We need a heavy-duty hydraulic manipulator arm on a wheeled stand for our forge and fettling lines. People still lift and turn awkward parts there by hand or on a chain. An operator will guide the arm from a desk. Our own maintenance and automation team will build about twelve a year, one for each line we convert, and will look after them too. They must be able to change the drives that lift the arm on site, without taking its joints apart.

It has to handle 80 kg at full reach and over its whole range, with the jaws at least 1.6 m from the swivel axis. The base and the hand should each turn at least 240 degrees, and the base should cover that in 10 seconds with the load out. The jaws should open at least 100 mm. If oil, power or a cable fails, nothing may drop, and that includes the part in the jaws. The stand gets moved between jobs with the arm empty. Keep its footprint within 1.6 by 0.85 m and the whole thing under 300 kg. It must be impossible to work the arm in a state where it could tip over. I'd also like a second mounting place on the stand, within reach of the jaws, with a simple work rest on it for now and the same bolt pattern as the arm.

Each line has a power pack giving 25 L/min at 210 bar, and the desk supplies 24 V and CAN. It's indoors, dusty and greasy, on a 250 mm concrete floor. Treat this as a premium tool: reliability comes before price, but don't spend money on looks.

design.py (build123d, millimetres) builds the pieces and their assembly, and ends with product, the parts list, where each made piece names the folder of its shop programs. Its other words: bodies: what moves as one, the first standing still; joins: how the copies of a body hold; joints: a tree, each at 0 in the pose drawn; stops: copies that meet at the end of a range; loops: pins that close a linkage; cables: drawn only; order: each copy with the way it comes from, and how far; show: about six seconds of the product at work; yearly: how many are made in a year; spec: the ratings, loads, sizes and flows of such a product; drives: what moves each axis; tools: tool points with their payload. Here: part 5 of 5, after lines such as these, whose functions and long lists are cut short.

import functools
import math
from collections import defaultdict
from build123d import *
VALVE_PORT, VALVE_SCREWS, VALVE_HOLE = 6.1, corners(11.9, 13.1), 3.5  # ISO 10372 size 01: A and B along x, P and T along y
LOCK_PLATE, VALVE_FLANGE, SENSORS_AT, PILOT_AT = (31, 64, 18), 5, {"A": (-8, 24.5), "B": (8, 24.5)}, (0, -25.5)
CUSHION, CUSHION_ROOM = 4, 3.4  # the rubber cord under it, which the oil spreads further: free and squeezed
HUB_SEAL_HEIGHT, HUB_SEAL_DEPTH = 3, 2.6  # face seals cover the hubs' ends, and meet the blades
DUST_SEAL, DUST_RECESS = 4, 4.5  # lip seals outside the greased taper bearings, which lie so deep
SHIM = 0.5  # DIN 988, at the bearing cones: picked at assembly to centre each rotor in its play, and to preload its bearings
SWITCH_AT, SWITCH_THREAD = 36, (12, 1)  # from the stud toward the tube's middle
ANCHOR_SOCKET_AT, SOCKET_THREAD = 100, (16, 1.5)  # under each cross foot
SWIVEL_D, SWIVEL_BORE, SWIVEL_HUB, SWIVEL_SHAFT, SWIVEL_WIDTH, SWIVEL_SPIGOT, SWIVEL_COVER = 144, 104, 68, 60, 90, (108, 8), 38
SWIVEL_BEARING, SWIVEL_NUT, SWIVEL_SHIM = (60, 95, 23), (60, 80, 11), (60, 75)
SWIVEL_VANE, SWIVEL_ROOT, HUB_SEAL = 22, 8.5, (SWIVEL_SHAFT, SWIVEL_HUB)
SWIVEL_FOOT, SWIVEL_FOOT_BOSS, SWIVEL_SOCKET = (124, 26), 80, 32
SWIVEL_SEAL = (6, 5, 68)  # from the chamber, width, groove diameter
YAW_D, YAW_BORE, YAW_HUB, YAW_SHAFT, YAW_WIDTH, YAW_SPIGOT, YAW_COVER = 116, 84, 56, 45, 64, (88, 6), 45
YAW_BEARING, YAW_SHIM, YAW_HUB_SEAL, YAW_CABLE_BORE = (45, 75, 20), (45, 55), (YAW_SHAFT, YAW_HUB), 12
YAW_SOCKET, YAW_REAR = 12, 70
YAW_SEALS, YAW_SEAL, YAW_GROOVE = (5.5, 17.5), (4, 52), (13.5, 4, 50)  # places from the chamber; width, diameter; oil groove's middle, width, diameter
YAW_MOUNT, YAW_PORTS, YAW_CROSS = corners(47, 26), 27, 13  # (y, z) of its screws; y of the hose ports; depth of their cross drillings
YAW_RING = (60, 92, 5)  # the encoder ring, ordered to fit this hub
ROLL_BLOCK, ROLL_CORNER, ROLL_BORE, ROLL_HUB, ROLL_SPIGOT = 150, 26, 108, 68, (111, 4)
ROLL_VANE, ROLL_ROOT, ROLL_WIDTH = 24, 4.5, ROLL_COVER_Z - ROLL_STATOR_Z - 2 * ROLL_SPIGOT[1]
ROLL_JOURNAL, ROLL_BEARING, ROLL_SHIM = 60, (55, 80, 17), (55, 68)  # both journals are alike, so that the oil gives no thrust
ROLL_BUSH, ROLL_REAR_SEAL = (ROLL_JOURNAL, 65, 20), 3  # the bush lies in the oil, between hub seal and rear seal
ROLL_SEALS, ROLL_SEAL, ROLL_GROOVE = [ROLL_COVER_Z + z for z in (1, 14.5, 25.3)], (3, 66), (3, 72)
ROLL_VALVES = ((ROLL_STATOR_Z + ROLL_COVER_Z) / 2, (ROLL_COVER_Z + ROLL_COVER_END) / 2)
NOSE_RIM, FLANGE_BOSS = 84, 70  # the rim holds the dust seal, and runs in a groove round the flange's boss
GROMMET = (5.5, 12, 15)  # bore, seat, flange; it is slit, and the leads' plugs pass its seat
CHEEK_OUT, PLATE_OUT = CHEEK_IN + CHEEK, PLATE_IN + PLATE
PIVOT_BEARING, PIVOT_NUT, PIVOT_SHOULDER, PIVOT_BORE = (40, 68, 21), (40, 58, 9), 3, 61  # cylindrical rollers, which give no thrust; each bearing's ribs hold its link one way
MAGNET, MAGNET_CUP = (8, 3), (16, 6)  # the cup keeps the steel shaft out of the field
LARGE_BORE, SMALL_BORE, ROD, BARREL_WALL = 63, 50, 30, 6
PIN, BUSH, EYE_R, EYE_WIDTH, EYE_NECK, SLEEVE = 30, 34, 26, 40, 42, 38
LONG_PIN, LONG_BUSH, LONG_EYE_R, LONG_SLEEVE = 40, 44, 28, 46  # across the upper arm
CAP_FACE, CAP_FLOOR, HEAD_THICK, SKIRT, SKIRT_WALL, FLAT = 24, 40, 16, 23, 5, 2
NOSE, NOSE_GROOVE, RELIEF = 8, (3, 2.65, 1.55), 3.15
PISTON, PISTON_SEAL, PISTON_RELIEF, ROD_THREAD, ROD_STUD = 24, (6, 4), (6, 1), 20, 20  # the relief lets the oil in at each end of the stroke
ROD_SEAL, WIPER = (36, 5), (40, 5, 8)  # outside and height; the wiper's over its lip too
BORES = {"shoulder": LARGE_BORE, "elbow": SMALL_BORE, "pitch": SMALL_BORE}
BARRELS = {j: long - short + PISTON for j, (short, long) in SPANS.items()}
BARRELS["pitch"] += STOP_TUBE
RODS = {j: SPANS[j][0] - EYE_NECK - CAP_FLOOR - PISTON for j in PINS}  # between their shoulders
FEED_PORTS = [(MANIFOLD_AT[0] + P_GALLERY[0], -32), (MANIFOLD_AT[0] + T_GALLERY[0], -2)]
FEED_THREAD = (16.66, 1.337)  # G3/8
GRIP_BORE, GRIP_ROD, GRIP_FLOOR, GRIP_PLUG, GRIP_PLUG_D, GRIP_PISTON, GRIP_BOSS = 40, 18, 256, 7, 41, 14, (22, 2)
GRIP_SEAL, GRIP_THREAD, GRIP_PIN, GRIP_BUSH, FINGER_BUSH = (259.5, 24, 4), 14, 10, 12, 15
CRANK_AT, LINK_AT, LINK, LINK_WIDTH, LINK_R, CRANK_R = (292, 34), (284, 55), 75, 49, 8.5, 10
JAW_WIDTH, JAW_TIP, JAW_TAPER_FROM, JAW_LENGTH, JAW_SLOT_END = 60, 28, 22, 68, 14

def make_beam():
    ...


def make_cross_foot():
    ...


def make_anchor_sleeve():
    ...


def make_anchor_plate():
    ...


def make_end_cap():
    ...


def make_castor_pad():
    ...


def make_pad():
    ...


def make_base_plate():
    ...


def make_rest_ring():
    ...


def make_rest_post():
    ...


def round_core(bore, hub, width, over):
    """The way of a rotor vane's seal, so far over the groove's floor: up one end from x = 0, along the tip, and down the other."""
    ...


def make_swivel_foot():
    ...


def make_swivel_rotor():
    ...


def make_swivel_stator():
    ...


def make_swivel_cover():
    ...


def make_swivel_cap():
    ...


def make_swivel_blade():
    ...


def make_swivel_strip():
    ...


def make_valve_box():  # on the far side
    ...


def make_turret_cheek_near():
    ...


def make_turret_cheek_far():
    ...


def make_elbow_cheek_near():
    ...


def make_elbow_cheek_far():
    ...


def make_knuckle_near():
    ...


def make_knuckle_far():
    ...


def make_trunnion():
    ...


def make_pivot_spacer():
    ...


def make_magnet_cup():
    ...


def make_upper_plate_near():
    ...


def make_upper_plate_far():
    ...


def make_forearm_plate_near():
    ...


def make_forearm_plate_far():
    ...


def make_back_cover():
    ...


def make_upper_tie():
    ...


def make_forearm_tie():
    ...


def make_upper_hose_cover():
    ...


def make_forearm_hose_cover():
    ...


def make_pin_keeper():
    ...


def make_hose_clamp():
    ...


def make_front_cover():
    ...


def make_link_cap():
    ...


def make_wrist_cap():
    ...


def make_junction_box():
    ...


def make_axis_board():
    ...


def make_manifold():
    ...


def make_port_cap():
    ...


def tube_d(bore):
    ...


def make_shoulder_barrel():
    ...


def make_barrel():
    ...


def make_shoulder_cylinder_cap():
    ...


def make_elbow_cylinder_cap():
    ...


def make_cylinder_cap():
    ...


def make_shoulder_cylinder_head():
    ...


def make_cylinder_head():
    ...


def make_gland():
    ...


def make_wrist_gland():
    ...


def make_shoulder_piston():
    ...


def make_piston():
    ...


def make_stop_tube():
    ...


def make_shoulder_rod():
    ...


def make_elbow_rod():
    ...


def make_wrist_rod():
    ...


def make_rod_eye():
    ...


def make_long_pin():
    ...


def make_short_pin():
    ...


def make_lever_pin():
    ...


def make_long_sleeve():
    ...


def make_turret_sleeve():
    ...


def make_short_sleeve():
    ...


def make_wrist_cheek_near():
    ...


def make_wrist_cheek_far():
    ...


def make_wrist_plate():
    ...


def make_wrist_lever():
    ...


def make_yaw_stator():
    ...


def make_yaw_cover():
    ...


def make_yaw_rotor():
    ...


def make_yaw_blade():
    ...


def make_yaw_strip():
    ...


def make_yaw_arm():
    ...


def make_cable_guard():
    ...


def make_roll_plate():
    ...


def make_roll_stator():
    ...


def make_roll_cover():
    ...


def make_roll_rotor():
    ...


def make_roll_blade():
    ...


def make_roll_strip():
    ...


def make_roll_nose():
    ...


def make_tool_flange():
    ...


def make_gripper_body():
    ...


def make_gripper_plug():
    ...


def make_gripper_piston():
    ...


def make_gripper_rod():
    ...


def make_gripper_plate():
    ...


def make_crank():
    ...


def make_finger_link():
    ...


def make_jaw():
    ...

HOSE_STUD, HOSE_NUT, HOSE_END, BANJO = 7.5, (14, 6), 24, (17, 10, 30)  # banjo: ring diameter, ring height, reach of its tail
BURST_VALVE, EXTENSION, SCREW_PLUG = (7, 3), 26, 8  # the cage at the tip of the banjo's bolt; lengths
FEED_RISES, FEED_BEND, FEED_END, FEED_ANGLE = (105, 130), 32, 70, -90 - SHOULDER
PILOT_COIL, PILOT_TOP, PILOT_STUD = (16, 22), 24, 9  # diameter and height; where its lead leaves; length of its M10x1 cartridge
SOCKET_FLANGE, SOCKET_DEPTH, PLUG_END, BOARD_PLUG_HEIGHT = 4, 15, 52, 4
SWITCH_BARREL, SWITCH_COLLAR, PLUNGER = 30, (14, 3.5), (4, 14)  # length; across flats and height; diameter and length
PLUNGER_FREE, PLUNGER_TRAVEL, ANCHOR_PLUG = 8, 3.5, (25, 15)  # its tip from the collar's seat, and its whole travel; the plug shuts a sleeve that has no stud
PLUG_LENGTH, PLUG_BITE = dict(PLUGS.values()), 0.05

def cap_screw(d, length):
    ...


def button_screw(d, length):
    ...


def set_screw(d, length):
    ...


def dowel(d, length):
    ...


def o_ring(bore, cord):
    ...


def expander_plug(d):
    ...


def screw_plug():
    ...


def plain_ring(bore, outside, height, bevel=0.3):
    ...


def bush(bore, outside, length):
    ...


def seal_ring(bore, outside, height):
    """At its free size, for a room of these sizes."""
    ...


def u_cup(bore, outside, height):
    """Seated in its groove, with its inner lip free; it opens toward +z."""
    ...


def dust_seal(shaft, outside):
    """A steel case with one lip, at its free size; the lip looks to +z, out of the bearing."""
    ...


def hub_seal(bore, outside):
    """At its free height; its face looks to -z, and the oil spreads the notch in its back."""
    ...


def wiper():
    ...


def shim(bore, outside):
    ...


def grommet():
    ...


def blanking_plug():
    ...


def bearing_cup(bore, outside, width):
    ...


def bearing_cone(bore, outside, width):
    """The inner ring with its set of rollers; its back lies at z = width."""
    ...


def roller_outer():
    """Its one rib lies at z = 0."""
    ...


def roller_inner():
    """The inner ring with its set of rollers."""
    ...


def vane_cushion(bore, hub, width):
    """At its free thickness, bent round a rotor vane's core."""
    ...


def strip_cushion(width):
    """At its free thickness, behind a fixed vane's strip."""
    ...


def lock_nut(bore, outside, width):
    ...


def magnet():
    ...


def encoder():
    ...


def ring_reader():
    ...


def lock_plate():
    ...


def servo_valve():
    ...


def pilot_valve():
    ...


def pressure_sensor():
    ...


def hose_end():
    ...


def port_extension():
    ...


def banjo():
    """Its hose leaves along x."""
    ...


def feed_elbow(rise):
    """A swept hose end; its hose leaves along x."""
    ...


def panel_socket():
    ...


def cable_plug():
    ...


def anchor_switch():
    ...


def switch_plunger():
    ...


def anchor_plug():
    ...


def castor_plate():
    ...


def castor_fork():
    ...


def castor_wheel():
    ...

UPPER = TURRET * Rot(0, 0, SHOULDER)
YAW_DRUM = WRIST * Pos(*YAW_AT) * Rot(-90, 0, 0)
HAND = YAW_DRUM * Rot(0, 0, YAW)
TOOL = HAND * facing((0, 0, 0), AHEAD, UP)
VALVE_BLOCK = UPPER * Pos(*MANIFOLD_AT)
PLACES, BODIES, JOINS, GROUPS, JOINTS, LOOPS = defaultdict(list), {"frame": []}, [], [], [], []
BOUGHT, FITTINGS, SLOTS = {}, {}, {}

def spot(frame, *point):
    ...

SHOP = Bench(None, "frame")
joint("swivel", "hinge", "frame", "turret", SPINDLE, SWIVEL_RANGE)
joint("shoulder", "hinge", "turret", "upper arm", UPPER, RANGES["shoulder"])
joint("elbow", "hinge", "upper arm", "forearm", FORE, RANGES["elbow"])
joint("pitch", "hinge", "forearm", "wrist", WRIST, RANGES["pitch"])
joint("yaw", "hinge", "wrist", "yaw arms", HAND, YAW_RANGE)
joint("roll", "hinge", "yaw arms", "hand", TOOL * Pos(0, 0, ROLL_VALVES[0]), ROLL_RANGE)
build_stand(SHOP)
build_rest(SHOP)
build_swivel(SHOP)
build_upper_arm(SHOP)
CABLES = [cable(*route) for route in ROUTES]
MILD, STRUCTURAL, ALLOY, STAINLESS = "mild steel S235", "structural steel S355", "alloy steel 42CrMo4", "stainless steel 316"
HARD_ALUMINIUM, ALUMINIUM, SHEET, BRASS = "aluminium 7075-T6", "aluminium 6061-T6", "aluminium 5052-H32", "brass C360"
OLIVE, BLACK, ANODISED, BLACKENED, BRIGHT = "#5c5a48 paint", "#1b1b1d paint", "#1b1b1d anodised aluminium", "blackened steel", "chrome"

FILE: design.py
MADE = {
    (MILD, BLACK): ["Beam", "Cross foot", "End cap", "Castor pad", "Pad", "Base plate", "Anchor sleeve", "Anchor plate"],
    (STRUCTURAL, BLACKENED): ["Pin keeper", "Swivel stator", "Swivel cover", "Yaw stator", "Shoulder barrel", "Barrel"],
    (STRUCTURAL, "#d8c25a paint"): ["Roll stator"],
    (STRUCTURAL, "nickel"): ["Yaw cover", "Roll cover"],
    (ALLOY, "steel"): ["Swivel rotor", "Yaw rotor", "Roll rotor", "Trunnion", "Pivot spacer"],
    (ALLOY, BLACKENED): ["Swivel foot", "Turret cheek near", "Turret cheek far", "Shoulder cylinder cap", "Elbow cylinder cap", "Cylinder cap", "Shoulder cylinder head", "Cylinder head", "Rod eye", "Roll plate"],
    (ALLOY, "nickel"): ["Crank"],
    (ALLOY, BRIGHT): ["Shoulder rod", "Elbow rod", "Wrist rod", "Long pin", "Short pin", "Lever pin", "Gripper rod"],
    (HARD_ALUMINIUM, OLIVE): ["Upper plate near", "Upper plate far", "Forearm plate near", "Forearm plate far", "Wrist cheek near", "Wrist cheek far"],
    (HARD_ALUMINIUM, BLACK): ["Wrist plate", "Wrist lever", "Roll nose", "Port cap"],
    (HARD_ALUMINIUM, ANODISED): ["Elbow cheek near", "Elbow cheek far", "Knuckle near", "Knuckle far", "Yaw arm"],  # hard, where seals run
    (HARD_ALUMINIUM, "aluminium"): ["Manifold"],
    (ALUMINIUM, "aluminium"): ["Rest ring", "Swivel cap", "Link cap", "Wrist cap", "Magnet cup"],
    (ALUMINIUM, ANODISED): ["Rest post", "Junction box", "Valve box"],
    (SHEET, OLIVE): ["Back cover", "Upper tie", "Upper hose cover", "Forearm tie", "Forearm hose cover", "Front cover"],
    (BRASS, "brass"): ["Gland", "Shoulder piston", "Piston", "Stop tube", "Cable guard", "Gripper piston", "Gripper plug"],
    (BRASS, BLACK): ["Wrist gland"],
    (STAINLESS, "stainless steel"): ["Tool flange", "Gripper body", "Gripper plate", "Finger link"],
    ("stainless steel 420", "stainless steel"): ["Jaw"],
    ("acetal (POM)", "black plastic"): ["Long sleeve", "Turret sleeve", "Short sleeve", "Hose clamp"],
    ("PTFE", "brown plastic"): ["Swivel blade", "Yaw blade", "Roll blade", "Swivel strip", "Yaw strip", "Roll strip"],  # a bronze-filled grade
    ("FR4", "green"): ["Axis board"],
}
PIECES = {name: {"folder": name.lower().replace(" ", "_"), "material": material, "finish": finish} for (material, finish), names in MADE.items() for name in names}


def thread(male, d, pitch, start, end):
    start, end = ([0, 0, p] if isinstance(p, (int, float)) else list(p) for p in (start, end))
    return {"male": male, "d": d, "pitch": pitch, "from": start, "to": end}


for size, name in (("Shoulder ", "shoulder"), ("", "elbow")):
    d, length = tube_d(BORES[name]), BARRELS[name]
    for kind, threads in (("barrel", [thread(True, d, 1.5, NOSE + 1, SKIRT + 1), thread(True, d, 1.5, length - NOSE - 1, length - SKIRT - 1)]),
                          ("cylinder cap", [thread(False, d, 1.5, CAP_FLOOR + SKIRT, CAP_FLOOR + NOSE + RELIEF)]), ("cylinder head", [thread(False, d, 1.5, -SKIRT, -NOSE - RELIEF)]),
                          ("piston", [thread(False, ROD_THREAD, 1.5, 0, PISTON)])):
        PIECES[(size + kind).capitalize()]["threads"] = threads
for name, kind in (("shoulder", "Shoulder rod"), ("elbow", "Elbow rod"), ("pitch", "Wrist rod")):
    PIECES[kind]["threads"] = [thread(True, ROD_THREAD, 1.5, 1 - PISTON, -RELIEF), thread(True, ROD_THREAD, 1.5, RODS[name] + ROD_STUD, RODS[name] + RELIEF)]
PIECES["Elbow cylinder cap"]["threads"] = PIECES["Cylinder cap"]["threads"]
PIECES["Gripper rod"]["threads"] = [thread(True, GRIP_THREAD, 1.5, 0.5, GRIP_PISTON - RELIEF)]
PIECES["Gripper piston"]["threads"] = [thread(False, GRIP_THREAD, 1.5, 0, GRIP_PISTON)]
PIECES["Rod eye"]["threads"] = [thread(False, ROD_THREAD, 1.5, (-EYE_NECK, 0, 0), (-BUSH / 2, 0, 0))]


def unit(name, bought, material, finish, grams, *threads):
    PIECES[name] = {"bought": bought, "material": material, "finish": finish, "grams": grams, **({"threads": list(threads)} if threads else {})}


def by(sizes):
    return " x ".join(f"{size:g}" for size in sizes)


for name, number, sizes, grams in (("Swivel", 32012, SWIVEL_BEARING, (190, 400)), ("Yaw", 32009, YAW_BEARING, (110, 230)), ("Roll", 32911, ROLL_BEARING, (90, 185))):
    for ring, weight in zip(("cup", "cone"), grams):
        unit(f"{name} bearing {ring}", f"taper roller bearing {number}, {by(sizes)}", "bearing steel 100Cr6", "ground steel", weight)
for ring, weight in (("outer", 110), ("inner", 200)):
    unit(f"Pivot bearing {ring} ring", f"full-complement cylindrical roller bearing NCF 3008, {by(PIVOT_BEARING)}, static rating 69 kN", "bearing steel 100Cr6", "ground steel", weight)
VANES = {"Swivel": (SWIVEL_BORE, SWIVEL_HUB, SWIVEL_WIDTH), "Yaw": (YAW_BORE, YAW_HUB, YAW_WIDTH), "Roll": (ROLL_BORE, ROLL_HUB, ROLL_WIDTH)}
for name, sizes in VANES.items():
    for kind, length in (("cushion", round_core(*sizes, CUSHION_ROOM / 2).length), ("strip cushion", sizes[2])):
        unit(f"{name} {kind}", f"round sealing cord, {CUSHION} mm, nbr 70 shore A, cut to {length:.0f} mm", "rubber NBR", "black rubber", round(length / 66, 1))
SEALS = {"Swivel seal": (SWIVEL_SHAFT, SWIVEL_SEAL[2], SWIVEL_SEAL[1]), "Yaw seal": (YAW_SHAFT, YAW_SEAL[1], YAW_SEAL[0]), "Roll seal": (ROLL_JOURNAL, ROLL_SEAL[1], ROLL_SEAL[0]),
         "Roll rear seal": (*ROLL_BUSH[:2], ROLL_REAR_SEAL), "Shoulder piston seal": (LARGE_BORE - 2 * PISTON_SEAL[1], LARGE_BORE, PISTON_SEAL[0]),
         "Piston seal": (SMALL_BORE - 2 * PISTON_SEAL[1], SMALL_BORE, PISTON_SEAL[0]), "Gripper piston seal": (GRIP_BORE - 6, GRIP_BORE, GRIP_PISTON - 2 * GRIP_BOSS[1] - 6)}
for name, sizes in SEALS.items():
    unit(name, f"hydraulic {'piston' if 'piston' in name.lower() else 'rotary'} seal {by(sizes)}, double-acting polyurethane, 300 bar", "polyurethane rubber, 93 shore A", "blue", round(sizes[0] * sizes[2] / 70, 1))
for name, sizes, grams in (("Rod seal", (ROD, *ROD_SEAL), 1.6), ("Gripper rod seal", (GRIP_ROD, *GRIP_SEAL[1:]), 0.7)):
    unit(name, f"hydraulic rod seal {by(sizes)}, polyurethane u-cup, 400 bar", "polyurethane rubber, 93 shore A", "blue", grams)
for name, sizes in (("Hub seal", HUB_SEAL), ("Yaw hub seal", YAW_HUB_SEAL)):
    unit(name, f"hydraulic face seal {by((*sizes, HUB_SEAL_HEIGHT))}, polyurethane, 250 bar", "polyurethane rubber, 93 shore A", "blue", 1.5)
unit("Wiper", f"rod wiper {by((ROD, *WIPER[:2]))}, nbr in a steel case", "rubber NBR", "black rubber", 7)
DUST_SEALS = {"Swivel": (SWIVEL_FOOT_BOSS, SWIVEL_BEARING[1]), "Yaw": (YAW_RING[0], YAW_BEARING[1]), "Roll": (FLANGE_BOSS, ROLL_BEARING[1])}
for name, sizes in DUST_SEALS.items():
    unit(f"{name} dust seal", f"single-lip grease seal {by((*sizes, DUST_SEAL))}, nbr in a steel case", "rubber NBR", "black rubber", round(sizes[1] / 6))
for name, sizes in (("Swivel", SWIVEL_SHIM), ("Yaw", YAW_SHIM), ("Roll", ROLL_SHIM)):
    unit(f"{name} shim", f"shim ring {by((*sizes, SHIM))}, steel, DIN 988", "spring steel", "steel", round((sizes[1] ** 2 - sizes[0] ** 2) * SHIM / 162, 1))
unit("Grommet", f"slit push-in cable grommet {by(GROMMET)}, nbr", "rubber NBR", "black rubber", 1)
unit("Blanking plug", f"push-in blanking plug {by(GROMMET[1:])}, nbr", "rubber NBR", "black rubber", 1.3)
BOUGHT["Button screw M4x12"]["finish"] = "stainless steel"  # the front cover's screws are bright
BOUGHT["Screw M6x25"]["finish"] = "zinc steel"  # and so are the port cap's
unit("Swivel nut", "bearing lock nut KMK12, M60x2, with locking insert", "steel C45", "steel", 170, thread(False, SWIVEL_NUT[0], 2, 0, SWIVEL_NUT[2]))

unit("Pivot nut", "bearing lock nut KM8, M40x1.5", "steel C45", "steel", 85, thread(False, PIVOT_NUT[0], 1.5, 0, PIVOT_NUT[2]))
BUSHES = {"Eye bush": (PIN, BUSH, EYE_WIDTH), "Long bush": (LONG_PIN, LONG_BUSH, EYE_WIDTH), "Finger bush": (GRIP_PIN, GRIP_BUSH, FINGER_BUSH), "Roll bush": ROLL_BUSH}
for name, sizes in BUSHES.items():
    unit(name, f"wrapped composite bush {by(sizes)}", "steel-backed bronze and PTFE", "bronze", round((sizes[1] ** 2 - sizes[0] ** 2) * sizes[2] / 172, 1))
for d in PLUG_LENGTH:
    unit(f"Expander plug {d} mm", f"expander plug for oil ways, {d} mm, 350 bar", "stainless steel 303", "stainless steel", round(d * d * PLUG_LENGTH[d] / 180, 1))
unit("Screw plug", "taper screw plug M10x1 with hexagon socket, DIN 906, set with sealant", "steel C45", "zinc steel", 3.9, thread(True, 10, 1, 0, -SCREW_PLUG))
unit("Servo valve", "servo valve, ISO 10372 size 01, 12 L/min, 280 bar, coil 40 mA 125 ohm", "stainless steel 304", "stainless steel", 160)
unit("Lock plate", "sandwich plate with two spring-shut seat valves that pilot pressure opens, a cavity for their pilot valve, and adjustable cross-port reliefs, ISO 10372 size 01, 280 bar", "steel C45", "zinc steel", 205,
     *[thread(False, d, 1, (*at, LOCK_PLATE[2]), (*at, LOCK_PLATE[2] - depth)) for at, d, depth in ((SENSORS_AT["A"], 8, 9), (SENSORS_AT["B"], 8, 9), (PILOT_AT, 10, PILOT_STUD + 2))])
unit("Pilot valve", "3/2 solenoid pilot valve, cartridge M10x1, normally closed, its outlet open to return without current, 280 bar, coil 24 V 2 W", "stainless steel 304", "stainless steel", 30, thread(True, 10, 1, 0, -PILOT_STUD))
unit("Pressure sensor", "pressure sensor M8x1, 350 bar, 3.3 V 5 mA", "stainless steel 304", "stainless steel", 14, thread(True, 8, 1, 0, -7))
unit("Encoder", "on-axis magnetic encoder module, absolute 17 bit, SSI, 3.3 V 26 mA", "potted circuit", "black plastic", 9)
unit("Encoder magnet", f"diametrically magnetised disc magnet {by(MAGNET)}, NdFeB N35SH, for on-axis encoders", "neodymium", "nickel", 1.1)
unit("Encoder ring", f"magnetic encoder ring {by(YAW_RING)}, absolute", "stainless steel 430", "steel", 140)
unit("Ring reader", "magnetic encoder read head, absolute 18 bit, SSI, 3.3 V 26 mA", "potted circuit", "black plastic", 6)
unit("Hose end", "crimped hose end DN4, swivelling stud M10x1 with seal, 400 bar", "mild steel S235", "zinc steel", 19, thread(True, 10, 1, 0, -HOSE_STUD))
unit("Port extension", f"port extension M10x1, {EXTENSION} long, with seal, 400 bar", "mild steel S235", "zinc steel", 29, thread(True, 10, 1, 0, -HOSE_STUD), thread(False, 10, 1, EXTENSION, EXTENSION - HOSE_STUD - 2))
unit("Banjo", "crimped banjo hose end DN4 with seals, its bolt M10x1 with a hose-burst valve set to 18 L/min, 315 bar", "mild steel S235", "zinc steel", 35, thread(True, 10, 1, 0, -HOSE_STUD))
for name, kind, grams in (("Supply elbow", "long", 190), ("Return elbow", "extra long", 210)):
    unit(name, f"crimped hose end DN10, swept 90 degrees, {kind}, adjustable stud G3/8, 330 bar", "stainless steel 316", "stainless steel", grams, thread(True, *FEED_THREAD, 0, -9))
unit("Bus socket", "panel socket M12 A-coded, 5 pins, front mount M16x1.5, 60 V 4 A", "brass C360", "nickel", 22, thread(True, *SOCKET_THREAD, 0, -SOCKET_DEPTH), thread(False, 12, 1, SOCKET_FLANGE, -6))
unit("Anchor socket", "panel socket M12 A-coded, 8 pins, front mount M16x1.5, 30 V 2 A", "brass C360", "nickel", 22, *PIECES["Bus socket"]["threads"])
ANCHOR_SWITCH = "plunger limit switch, threaded barrel M12x1, spring return, 1 NO, closes at 0.5 mm of 3.5, 24 V 0.5 A, IP67, with a two-core lead"
unit("Anchor switch", ANCHOR_SWITCH, "stainless steel 303", "stainless steel", 25, thread(True, *SWITCH_THREAD, 0, -SWITCH_BARREL))
unit("Anchor switch plunger", ANCHOR_SWITCH, "stainless steel 420", "stainless steel", 1.4)
unit("Anchor plug", f"push-in blanking plug {by(ANCHOR_PLUG)}, flush, nbr", "rubber NBR", "black rubber", 7)
unit("Bus plug", "moulded cable plug M12 A-coded, 5 pins, 60 V 4 A", "TPU", "black plastic", 18, thread(True, 12, 1, SOCKET_FLANGE, -5))
for name, material, finish, grams in (("plate", "zinc steel", "zinc steel", 260), ("fork", "zinc steel", "zinc steel", 300), ("wheel", "polyurethane on nylon", "#a3262a plastic", 130)):
    unit(f"Castor {name}", "swivel castor with side brake, 80 x 30 PU, plate 76 x 76, 150 kg", material, finish, grams)

DRIVES = [  # joint, fixed and moving part, rated and peak at 210 bar (N m; N for a cylinder, the way that lifts), degrees or mm a second
    ("swivel", "Swivel rotor-1", "Swivel stator-1", 1300, 1460, 35),
    ("shoulder cylinder", "Shoulder barrel-1", "Shoulder piston-1", 58000, 65000, 60),  # its reliefs, set to 140 bar, hold it to 43600
    ("elbow cylinder", "Barrel-2", "Piston-2", 37000, 41000, 48),
    ("pitch cylinder", "Barrel-1", "Piston-1", 23500, 26000, 55),
    ("yaw", "Yaw stator-1", "Yaw rotor-1", 1000, 1200, 60),
    ("roll", "Roll stator-1", "Roll rotor-1", 380, 440, 90),
    ("grip", "Gripper body-1", "Gripper piston-1", 18500, 21000, 14),
]
STOPS = {  # what meets at the two ends of each stroke
    "shoulder cylinder": (["Shoulder piston-1", "Shoulder cylinder cap-1"], ["Shoulder piston-1", "Shoulder cylinder head-1"]),
    "elbow cylinder": (["Piston-2", "Elbow cylinder cap-1"], ["Piston-2", "Cylinder head-2"]),
    "pitch cylinder": (["Piston-1", "Cylinder cap-1"], ["Stop tube-1", "Cylinder head-1"]),
    "grip": (["Jaw-1", "Jaw-2"], ["Gripper piston-1", "Gripper body-1"]),
}
STOPS.update(shoulder=STOPS["shoulder cylinder"], elbow=STOPS["elbow cylinder"], pitch=STOPS["pitch cylinder"][::-1])
FLOWS = [{"of": "hydraulic oil", "bar": 210, "in": start, "out": end, "bore": 3} for start, end in (
    # from the two feed ports to the elbow's valve
    *[(spot(UPPER, *port, PLATE_OUT + 4), spot(VALVE_BLOCK, side * VALVE_PORT, 2, 0)) for port, side in zip(FEED_PORTS, (-1, 1))],
    # from the wrist's hose ports, through the yaw axis, to the gripper's valve
    *[(spot(YAW_DRUM, 10 - YAW_REAR, side * YAW_PORTS, side * VALVE_PORT), spot(TOOL, side * VALVE_PORT, 2 - ROLL_BLOCK / 2, ROLL_VALVES[1])) for side in (1, -1)])]
LOADS = [{"in": copy, "bar": 210} for copy in ("Shoulder barrel-1", "Barrel-1", "Barrel-2")]

if __name__ == "__main__":
    assembly = Compound(children=[
        *[at * make_beam() for at in PLACES["Beam"]],  # Beam
        *[at * make_cross_foot() for at in PLACES["Cross foot"]],  # Cross foot
        *[at * make_pad() for at in PLACES["Pad"]],  # Pad
        *[at * make_end_cap() for at in PLACES["End cap"]],  # End cap
        *[at * make_castor_pad() for at in PLACES["Castor pad"]],  # Castor pad
        *[at * make_anchor_plate() for at in PLACES["Anchor plate"]],  # Anchor plate
        *[at * make_anchor_sleeve() for at in PLACES["Anchor sleeve"]],  # Anchor sleeve
        *[at * make_rest_ring() for at in PLACES["Rest ring"]],  # Rest ring
        *[at * make_rest_post() for at in PLACES["Rest post"]],  # Rest post
        *[at * make_base_plate() for at in PLACES["Base plate"]],  # Base plate
        *[at * make_swivel_rotor() for at in PLACES["Swivel rotor"]],  # Swivel rotor
        *[at * make_swivel_blade() for at in PLACES["Swivel blade"]],  # Swivel blade
        *[at * make_swivel_strip() for at in PLACES["Swivel strip"]],  # Swivel strip
        *[at * make_magnet_cup() for at in PLACES["Magnet cup"]],  # Magnet cup
        *[at * make_swivel_stator() for at in PLACES["Swivel stator"]],  # Swivel stator
        *[at * make_swivel_cover() for at in PLACES["Swivel cover"]],  # Swivel cover
        *[at * make_swivel_foot() for at in PLACES["Swivel foot"]],  # Swivel foot
        *[at * make_swivel_cap() for at in PLACES["Swivel cap"]],  # Swivel cap
        *[at * make_valve_box() for at in PLACES["Valve box"]],  # Valve box
        *[at * make_turret_cheek_near() for at in PLACES["Turret cheek near"]],  # Turret cheek near
        *[at * make_trunnion() for at in PLACES["Trunnion"]],  # Trunnion
        *[at * make_turret_cheek_far() for at in PLACES["Turret cheek far"]],  # Turret cheek far
        *[at * make_manifold() for at in PLACES["Manifold"]],  # Manifold
        *[at * make_upper_plate_far() for at in PLACES["Upper plate far"]],  # Upper plate far
        *[at * make_pivot_spacer() for at in PLACES["Pivot spacer"]],  # Pivot spacer
        *[at * make_yaw_rotor() for at in PLACES["Yaw rotor"]],  # Yaw rotor
        *[at * make_yaw_blade() for at in PLACES["Yaw blade"]],  # Yaw blade
        *[at * make_yaw_strip() for at in PLACES["Yaw strip"]],  # Yaw strip
        *[at * make_yaw_stator() for at in PLACES["Yaw stator"]],  # Yaw stator
        *[at * make_yaw_cover() for at in PLACES["Yaw cover"]],  # Yaw cover
        *[at * make_yaw_arm() for at in PLACES["Yaw arm"]],  # Yaw arm
        *[at * make_roll_plate() for at in PLACES["Roll plate"]],  # Roll plate
        *[at * make_roll_stator() for at in PLACES["Roll stator"]],  # Roll stator
        *[at * make_roll_blade() for at in PLACES["Roll blade"]],  # Roll blade
        *[at * make_roll_strip() for at in PLACES["Roll strip"]],  # Roll strip
        *[at * make_roll_rotor() for at in PLACES["Roll rotor"]],  # Roll rotor
        *[at * make_roll_cover() for at in PLACES["Roll cover"]],  # Roll cover
        *[at * make_roll_nose() for at in PLACES["Roll nose"]],  # Roll nose
        *[at * make_tool_flange() for at in PLACES["Tool flange"]],  # Tool flange
        *[at * make_gripper_piston() for at in PLACES["Gripper piston"]],  # Gripper piston
        *[at * make_gripper_rod() for at in PLACES["Gripper rod"]],  # Gripper rod
        *[at * make_gripper_body() for at in PLACES["Gripper body"]],  # Gripper body
        *[at * make_gripper_plug() for at in PLACES["Gripper plug"]],  # Gripper plug
        *[at * make_crank() for at in PLACES["Crank"]],  # Crank
        *[at * make_finger_link() for at in PLACES["Finger link"]],  # Finger link
        *[at * make_jaw() for at in PLACES["Jaw"]],  # Jaw
        *[at * make_gripper_plate() for at in PLACES["Gripper plate"]],  # Gripper plate
        *[at * make_wrist_cap() for at in PLACES["Wrist cap"]],  # Wrist cap
        *[at * make_axis_board() for at in PLACES["Axis board"]],  # Axis board
        *[at * make_cable_guard() for at in PLACES["Cable guard"]],  # Cable guard
        *[at * make_wrist_plate() for at in PLACES["Wrist plate"]],  # Wrist plate
        *[at * make_wrist_lever() for at in PLACES["Wrist lever"]],  # Wrist lever
        *[at * make_wrist_rod() for at in PLACES["Wrist rod"]],  # Wrist rod
        *[at * make_piston() for at in PLACES["Piston"]],  # Piston
        *[at * make_stop_tube() for at in PLACES["Stop tube"]],  # Stop tube
        *[at * make_barrel() for at in PLACES["Barrel"]],  # Barrel
        *[at * make_cylinder_head() for at in PLACES["Cylinder head"]],  # Cylinder head
        *[at * make_wrist_gland() for at in PLACES["Wrist gland"]],  # Wrist gland
        *[at * make_rod_eye() for at in PLACES["Rod eye"]],  # Rod eye
        *[at * make_cylinder_cap() for at in PLACES["Cylinder cap"]],  # Cylinder cap
        *[at * make_lever_pin() for at in PLACES["Lever pin"]],  # Lever pin
        *[at * make_short_pin() for at in PLACES["Short pin"]],  # Short pin
        *[at * make_short_sleeve() for at in PLACES["Short sleeve"]],  # Short sleeve
        *[at * make_forearm_plate_near() for at in PLACES["Forearm plate near"]],  # Forearm plate near
        *[at * make_elbow_cheek_near() for at in PLACES["Elbow cheek near"]],  # Elbow cheek near
        *[at * make_knuckle_near() for at in PLACES["Knuckle near"]],  # Knuckle near
        *[at * make_forearm_plate_far() for at in PLACES["Forearm plate far"]],  # Forearm plate far
        *[at * make_elbow_cheek_far() for at in PLACES["Elbow cheek far"]],  # Elbow cheek far
        *[at * make_knuckle_far() for at in PLACES["Knuckle far"]],  # Knuckle far
        *[at * make_hose_clamp() for at in PLACES["Hose clamp"]],  # Hose clamp
        *[at * make_forearm_hose_cover() for at in PLACES["Forearm hose cover"]],  # Forearm hose cover
        *[at * make_forearm_tie() for at in PLACES["Forearm tie"]],  # Forearm tie
        *[at * make_front_cover() for at in PLACES["Front cover"]],  # Front cover
        *[at * make_wrist_cheek_near() for at in PLACES["Wrist cheek near"]],  # Wrist cheek near
        *[at * make_wrist_cheek_far() for at in PLACES["Wrist cheek far"]],  # Wrist cheek far
        *[at * make_upper_plate_near() for at in PLACES["Upper plate near"]],  # Upper plate near
        *[at * make_shoulder_rod() for at in PLACES["Shoulder rod"]],  # Shoulder rod
        *[at * make_shoulder_piston() for at in PLACES["Shoulder piston"]],  # Shoulder piston
        *[at * make_shoulder_barrel() for at in PLACES["Shoulder barrel"]],  # Shoulder barrel
        *[at * make_shoulder_cylinder_head() for at in PLACES["Shoulder cylinder head"]],  # Shoulder cylinder head
        *[at * make_gland() for at in PLACES["Gland"]],  # Gland
        *[at * make_shoulder_cylinder_cap() for at in PLACES["Shoulder cylinder cap"]],  # Shoulder cylinder cap
        *[at * make_long_sleeve() for at in PLACES["Long sleeve"]],  # Long sleeve
        *[at * make_long_pin() for at in PLACES["Long pin"]],  # Long pin
        *[at * make_pin_keeper() for at in PLACES["Pin keeper"]],  # Pin keeper
        *[at * make_turret_sleeve() for at in PLACES["Turret sleeve"]],  # Turret sleeve
        *[at * make_elbow_cylinder_cap() for at in PLACES["Elbow cylinder cap"]],  # Elbow cylinder cap
        *[at * make_elbow_rod() for at in PLACES["Elbow rod"]],  # Elbow rod
        *[at * make_port_cap() for at in PLACES["Port cap"]],  # Port cap
        *[at * make_upper_tie() for at in PLACES["Upper tie"]],  # Upper tie
        *[at * make_upper_hose_cover() for at in PLACES["Upper hose cover"]],  # Upper hose cover
        *[at * make_junction_box() for at in PLACES["Junction box"]],  # Junction box
        *[at * make_back_cover() for at in PLACES["Back cover"]],  # Back cover
        *[at * make_link_cap() for at in PLACES["Link cap"]],  # Link cap
        *[at * castor_plate() for at in PLACES["Castor plate"]],  # Castor plate
        *[at * castor_fork() for at in PLACES["Castor fork"]],  # Castor fork
        *[at * castor_wheel() for at in PLACES["Castor wheel"]],  # Castor wheel
        *[at * anchor_switch() for at in PLACES["Anchor switch"]],  # Anchor switch
        *[at * switch_plunger() for at in PLACES["Anchor switch plunger"]],  # Anchor switch plunger
        *[at * anchor_plug() for at in PLACES["Anchor plug"]],  # Anchor plug
        *[at * panel_socket() for at in PLACES["Anchor socket"]],  # Anchor socket
        *[at * seal_ring(*SEALS["Swivel seal"]) for at in PLACES["Swivel seal"]],  # Swivel seal
        *[at * vane_cushion(*VANES["Swivel"]) for at in PLACES["Swivel cushion"]],  # Swivel cushion
        *[at * strip_cushion(SWIVEL_WIDTH) for at in PLACES["Swivel strip cushion"]],  # Swivel strip cushion
        *[at * vane_cushion(*VANES["Yaw"]) for at in PLACES["Yaw cushion"]],  # Yaw cushion
        *[at * strip_cushion(YAW_WIDTH) for at in PLACES["Yaw strip cushion"]],  # Yaw strip cushion
        *[at * vane_cushion(*VANES["Roll"]) for at in PLACES["Roll cushion"]],  # Roll cushion
        *[at * strip_cushion(ROLL_WIDTH) for at in PLACES["Roll strip cushion"]],  # Roll strip cushion
        *[at * hub_seal(*HUB_SEAL) for at in PLACES["Hub seal"]],  # Hub seal
        *[at * bearing_cup(*SWIVEL_BEARING) for at in PLACES["Swivel bearing cup"]],  # Swivel bearing cup
        *[at * bearing_cone(*SWIVEL_BEARING) for at in PLACES["Swivel bearing cone"]],  # Swivel bearing cone
        *[at * shim(*SWIVEL_SHIM) for at in PLACES["Swivel shim"]],  # Swivel shim
        *[at * dust_seal(*DUST_SEALS["Swivel"]) for at in PLACES["Swivel dust seal"]],  # Swivel dust seal
        *[at * lock_nut(*SWIVEL_NUT) for at in PLACES["Swivel nut"]],  # Swivel nut
        *[at * encoder() for at in PLACES["Encoder"]],  # Encoder
        *[at * hose_end() for at in PLACES["Hose end"]],  # Hose end
        *[at * port_extension() for at in PLACES["Port extension"]],  # Port extension
        *[at * screw_plug() for at in PLACES["Screw plug"]],  # Screw plug
        *[at * lock_plate() for at in PLACES["Lock plate"]],  # Lock plate
        *[at * pressure_sensor() for at in PLACES["Pressure sensor"]],  # Pressure sensor
        *[at * pilot_valve() for at in PLACES["Pilot valve"]],  # Pilot valve
        *[at * servo_valve() for at in PLACES["Servo valve"]],  # Servo valve
        *[at * grommet() for at in PLACES["Grommet"]],  # Grommet
        *[at * blanking_plug() for at in PLACES["Blanking plug"]],  # Blanking plug
        *[at * expander_plug(7) for at in PLACES["Expander plug 7 mm"]],  # Expander plug 7 mm
        *[at * roller_outer() for at in PLACES["Pivot bearing outer ring"]],  # Pivot bearing outer ring
        *[at * roller_inner() for at in PLACES["Pivot bearing inner ring"]],  # Pivot bearing inner ring
        *[at * lock_nut(*PIVOT_NUT) for at in PLACES["Pivot nut"]],  # Pivot nut
        *[at * expander_plug(4) for at in PLACES["Expander plug 4 mm"]],  # Expander plug 4 mm
        *[at * seal_ring(*SEALS["Yaw seal"]) for at in PLACES["Yaw seal"]],  # Yaw seal
        *[at * hub_seal(*YAW_HUB_SEAL) for at in PLACES["Yaw hub seal"]],  # Yaw hub seal
        *[at * bearing_cup(*YAW_BEARING) for at in PLACES["Yaw bearing cup"]],  # Yaw bearing cup
        *[at * bearing_cone(*YAW_BEARING) for at in PLACES["Yaw bearing cone"]],  # Yaw bearing cone
        *[at * ring_reader() for at in PLACES["Ring reader"]],  # Ring reader
        *[at * plain_ring(*YAW_RING) for at in PLACES["Encoder ring"]],  # Encoder ring
        *[at * shim(*YAW_SHIM) for at in PLACES["Yaw shim"]],  # Yaw shim
        *[at * dust_seal(*DUST_SEALS["Yaw"]) for at in PLACES["Yaw dust seal"]],  # Yaw dust seal
        *[at * expander_plug(8) for at in PLACES["Expander plug 8 mm"]],  # Expander plug 8 mm
        *[at * expander_plug(10) for at in PLACES["Expander plug 10 mm"]],  # Expander plug 10 mm
        *[at * seal_ring(*SEALS["Roll rear seal"]) for at in PLACES["Roll rear seal"]],  # Roll rear seal
        *[at * bush(*BUSHES["Roll bush"]) for at in PLACES["Roll bush"]],  # Roll bush
        *[at * seal_ring(*SEALS["Roll seal"]) for at in PLACES["Roll seal"]],  # Roll seal
        *[at * shim(*ROLL_SHIM) for at in PLACES["Roll shim"]],  # Roll shim
        *[at * dust_seal(*DUST_SEALS["Roll"]) for at in PLACES["Roll dust seal"]],  # Roll dust seal
        *[at * bearing_cup(*ROLL_BEARING) for at in PLACES["Roll bearing cup"]],  # Roll bearing cup
        *[at * bearing_cone(*ROLL_BEARING) for at in PLACES["Roll bearing cone"]],  # Roll bearing cone
        *[at * seal_ring(*SEALS["Gripper piston seal"]) for at in PLACES["Gripper piston seal"]],  # Gripper piston seal
        *[at * u_cup(GRIP_ROD, *GRIP_SEAL[1:]) for at in PLACES["Gripper rod seal"]],  # Gripper rod seal
        *[at * bush(*BUSHES["Finger bush"]) for at in PLACES["Finger bush"]],  # Finger bush
        *[at * seal_ring(*SEALS["Piston seal"]) for at in PLACES["Piston seal"]],  # Piston seal
        *[at * u_cup(ROD, *ROD_SEAL) for at in PLACES["Rod seal"]],  # Rod seal
        *[at * wiper() for at in PLACES["Wiper"]],  # Wiper
        *[at * bush(*BUSHES["Eye bush"]) for at in PLACES["Eye bush"]],  # Eye bush
        *[at * bush(*BUSHES["Long bush"]) for at in PLACES["Long bush"]],  # Long bush
        *[at * banjo() for at in PLACES["Banjo"]],  # Banjo
        *[at * seal_ring(*SEALS["Shoulder piston seal"]) for at in PLACES["Shoulder piston seal"]],  # Shoulder piston seal
        *[at * feed_elbow(FEED_RISES[0]) for at in PLACES["Supply elbow"]],  # Supply elbow
        *[at * feed_elbow(FEED_RISES[1]) for at in PLACES["Return elbow"]],  # Return elbow
        *[at * panel_socket() for at in PLACES["Bus socket"]],  # Bus socket
        *[at * cable_plug() for at in PLACES["Bus plug"]],  # Bus plug
        *[at * button_screw(4, 12) for at in PLACES["Button screw M4x12"]],  # Button screw M4x12
        *[at * button_screw(5, 16) for at in PLACES["Button screw M5x16"]],  # Button screw M5x16
        *[at * dowel(4, 12) for at in PLACES["Dowel 4x12"]],  # Dowel 4x12
        *[at * dowel(6, 16) for at in PLACES["Dowel 6x16"]],  # Dowel 6x16
        *[at * dowel(6, 20) for at in PLACES["Dowel 6x20"]],  # Dowel 6x20
        *[at * dowel(6, 50) for at in PLACES["Dowel 6x50"]],  # Dowel 6x50
        *[at * dowel(8, 18) for at in PLACES["Dowel 8x18"]],  # Dowel 8x18
        *[at * dowel(8, 32) for at in PLACES["Dowel 8x32"]],  # Dowel 8x32
        *[at * dowel(10, 30) for at in PLACES["Dowel 10x30"]],  # Dowel 10x30
        *[at * dowel(10, 70) for at in PLACES["Dowel 10x70"]],  # Dowel 10x70
        *[at * dowel(10, 80) for at in PLACES["Dowel 10x80"]],  # Dowel 10x80
        *[at * dowel(12, 28) for at in PLACES["Dowel 12x28"]],  # Dowel 12x28
        *[at * dowel(16, 45) for at in PLACES["Dowel 16x45"]],  # Dowel 16x45
        *[at * magnet() for at in PLACES["Encoder magnet"]],  # Encoder magnet
        *[at * o_ring(5, 1.5) for at in PLACES["O-ring 5x1.5"]],  # O-ring 5x1.5
        *[at * o_ring(9, 1.5) for at in PLACES["O-ring 9x1.5"]],  # O-ring 9x1.5
        *[at * o_ring(38.5, 1.5) for at in PLACES["O-ring 38.5x1.5"]],  # O-ring 38.5x1.5
        *[at * o_ring(55, 2) for at in PLACES["O-ring 55x2"]],  # O-ring 55x2
        *[at * o_ring(68, 2) for at in PLACES["O-ring 68x2"]],  # O-ring 68x2
        *[at * o_ring(69, 3.5) for at in PLACES["O-ring 69x3.5"]],  # O-ring 69x3.5
        *[at * o_ring(85.5, 1.5) for at in PLACES["O-ring 85.5x1.5"]],  # O-ring 85.5x1.5
        *[at * o_ring(105.5, 1.5) for at in PLACES["O-ring 105.5x1.5"]],  # O-ring 105.5x1.5
        *[at * o_ring(114, 2) for at in PLACES["O-ring 114x2"]],  # O-ring 114x2
        *[at * cap_screw(2.5, 6) for at in PLACES["Screw M2.5x6"]],  # Screw M2.5x6
        *[at * cap_screw(3, 6) for at in PLACES["Screw M3x6"]],  # Screw M3x6
        *[at * cap_screw(3, 8) for at in PLACES["Screw M3x8"]],  # Screw M3x8
        *[at * cap_screw(4, 12) for at in PLACES["Screw M4x12"]],  # Screw M4x12
        *[at * cap_screw(4, 16) for at in PLACES["Screw M4x16"]],  # Screw M4x16
        *[at * cap_screw(4, 20) for at in PLACES["Screw M4x20"]],  # Screw M4x20
        *[at * cap_screw(4, 30) for at in PLACES["Screw M4x30"]],  # Screw M4x30
        *[at * cap_screw(4, 40) for at in PLACES["Screw M4x40"]],  # Screw M4x40
        *[at * cap_screw(5, 16) for at in PLACES["Screw M5x16"]],  # Screw M5x16
        *[at * cap_screw(6, 12) for at in PLACES["Screw M6x12"]],  # Screw M6x12
        *[at * cap_screw(6, 16) for at in PLACES["Screw M6x16"]],  # Screw M6x16
        *[at * cap_screw(6, 25) for at in PLACES["Screw M6x25"]],  # Screw M6x25
        *[at * cap_screw(6, 45) for at in PLACES["Screw M6x45"]],  # Screw M6x45
        *[at * cap_screw(6, 50) for at in PLACES["Screw M6x50"]],  # Screw M6x50
        *[at * cap_screw(8, 18) for at in PLACES["Screw M8x18"]],  # Screw M8x18
        *[at * cap_screw(8, 20) for at in PLACES["Screw M8x20"]],  # Screw M8x20
        *[at * cap_screw(8, 25) for at in PLACES["Screw M8x25"]],  # Screw M8x25
        *[at * cap_screw(8, 35) for at in PLACES["Screw M8x35"]],  # Screw M8x35
        *[at * cap_screw(8, 40) for at in PLACES["Screw M8x40"]],  # Screw M8x40
        *[at * cap_screw(8, 45) for at in PLACES["Screw M8x45"]],  # Screw M8x45
        *[at * cap_screw(8, 65) for at in PLACES["Screw M8x65"]],  # Screw M8x65
        *[at * cap_screw(10, 25) for at in PLACES["Screw M10x25"]],  # Screw M10x25
        *[at * cap_screw(10, 30) for at in PLACES["Screw M10x30"]],  # Screw M10x30
        *[at * cap_screw(10, 35) for at in PLACES["Screw M10x35"]],  # Screw M10x35
        *[at * cap_screw(12, 30) for at in PLACES["Screw M12x30"]],  # Screw M12x30
        *[at * cap_screw(16, 30) for at in PLACES["Screw M16x30"]],  # Screw M16x30
        *[at * cap_screw(16, 110) for at in PLACES["Screw M16x110"]],  # Screw M16x110
        *[at * set_screw(6, 10) for at in PLACES["Set screw M6x10"]],  # Set screw M6x10
    ])

product = {
    "name": "Heavy-duty hydraulic manipulator arm",
    "yearly": 12,
    "pieces": {**PIECES, **BOUGHT},
    "bodies": BODIES,
    "joins": JOINS,
    "joints": JOINTS,
    "loops": LOOPS,
    "stops": [{"joint": j["name"], "at": end, "between": pair} for j in JOINTS if j["name"] in STOPS for end, pair in zip(j["range"], STOPS[j["name"]])],
    # "brake": no axis has a friction brake. Each lock plate is open only while its pilot valve has current; without it, it shuts the oil in at once, against sealed pistons and vanes,
    # whether the pump runs or not. A valve in each cylinder port shuts if its hose bursts
    "drives": [{"joint": name, "by": [fixed, moving], "rated": rated, "peak": peak, "speed": speed, "brake": True} for name, fixed, moving, rated, peak, speed in DRIVES],
    # The arm works, with its payload and whole range, once the stand is nutted to four M20 studs that the site sets in its floor; until then the anchor switches keep every axis locked
    "tools": [{"on": "Jaw-1", "at": spot(HAND, CRANK_AT[0] + LINK + JAW_LENGTH / 2, 0), "payload_kg": 80}],
    # Oil: 210 bar from the power unit through the supply hose and the manifold to seven servo valves; the return hose leads it back.
    # 24 V, 0.8 A: from the control desk through the blue cable and the M12 socket, then with the CAN pair along the bus cable from board to board.
    # A switch on each board ends the CAN pair with 120 ohm: it is closed on the hand board, and the desk ends the other side.
    # Each board is varnished, times the bus by a crystal, has a 500 mA fuse, and makes 5 V (2 A) for its two H-bridges and 3.3 V (250 mA) for its controller, encoders and pressure sensors.
    # Each servo valve's coil takes 40 mA from a bridge, and its pilot valve 83 mA from the fused 24 V by a transistor, through an eight-core cable that also serves the two pressure sensors.
    # Each encoder has a four-core cable. On a board the bus plugs have five pins, the encoders' four and the valves' eight, so that no lead fits a socket of another kind.
    # Shoulder board: swivel and shoulder. Elbow board: elbow and pitch valves, elbow encoder. Wrist board: yaw valve, pitch and yaw encoders.
    # Hand board: roll and grip valves, roll encoder; the grip's lock is kept shut while the jaws hold.
    # The desk's stop button cuts the 24 V and the pump: every pilot valve drops, and its lock shuts. So it does when a fuse blows, the bus cable comes off or a controller resets.
    # The four anchor switches lie in series with that button (24 V, 50 mA), by the desk's stop lead, which plugs into the socket under each cross foot.
    # A missing stud, a slack lower nut or a pulled lead leaves the arm without current and oil, whatever the controllers ask.
    "cables": CABLES,
    "order": GROUPS + SHOP.steps,
    "show": [
        {"move": {"swivel": 0, "roll": 0, "grip": 12, "yaw": -15, "shoulder": 12, "elbow": -18, "pitch": -70}, "seconds": 1.5},
        {"move": {"shoulder": 0, "elbow": -12, "grip": -3}, "seconds": 1},
        {"move": {"shoulder": 25, "elbow": 25, "pitch": -45, "swivel": 30}, "seconds": 1.5},
        {"move": {"swivel": 65, "yaw": -55, "roll": 135}, "seconds": 1.5},
        {"move": {"swivel": 0, "shoulder": 0, "elbow": 0, "pitch": 0, "yaw": 0, "roll": 0, "grip": 0}, "seconds": 2},
    ],
    "spec": {"grams": 240000, "volts": 24, "flows": FLOWS, "loads": LOADS},
}
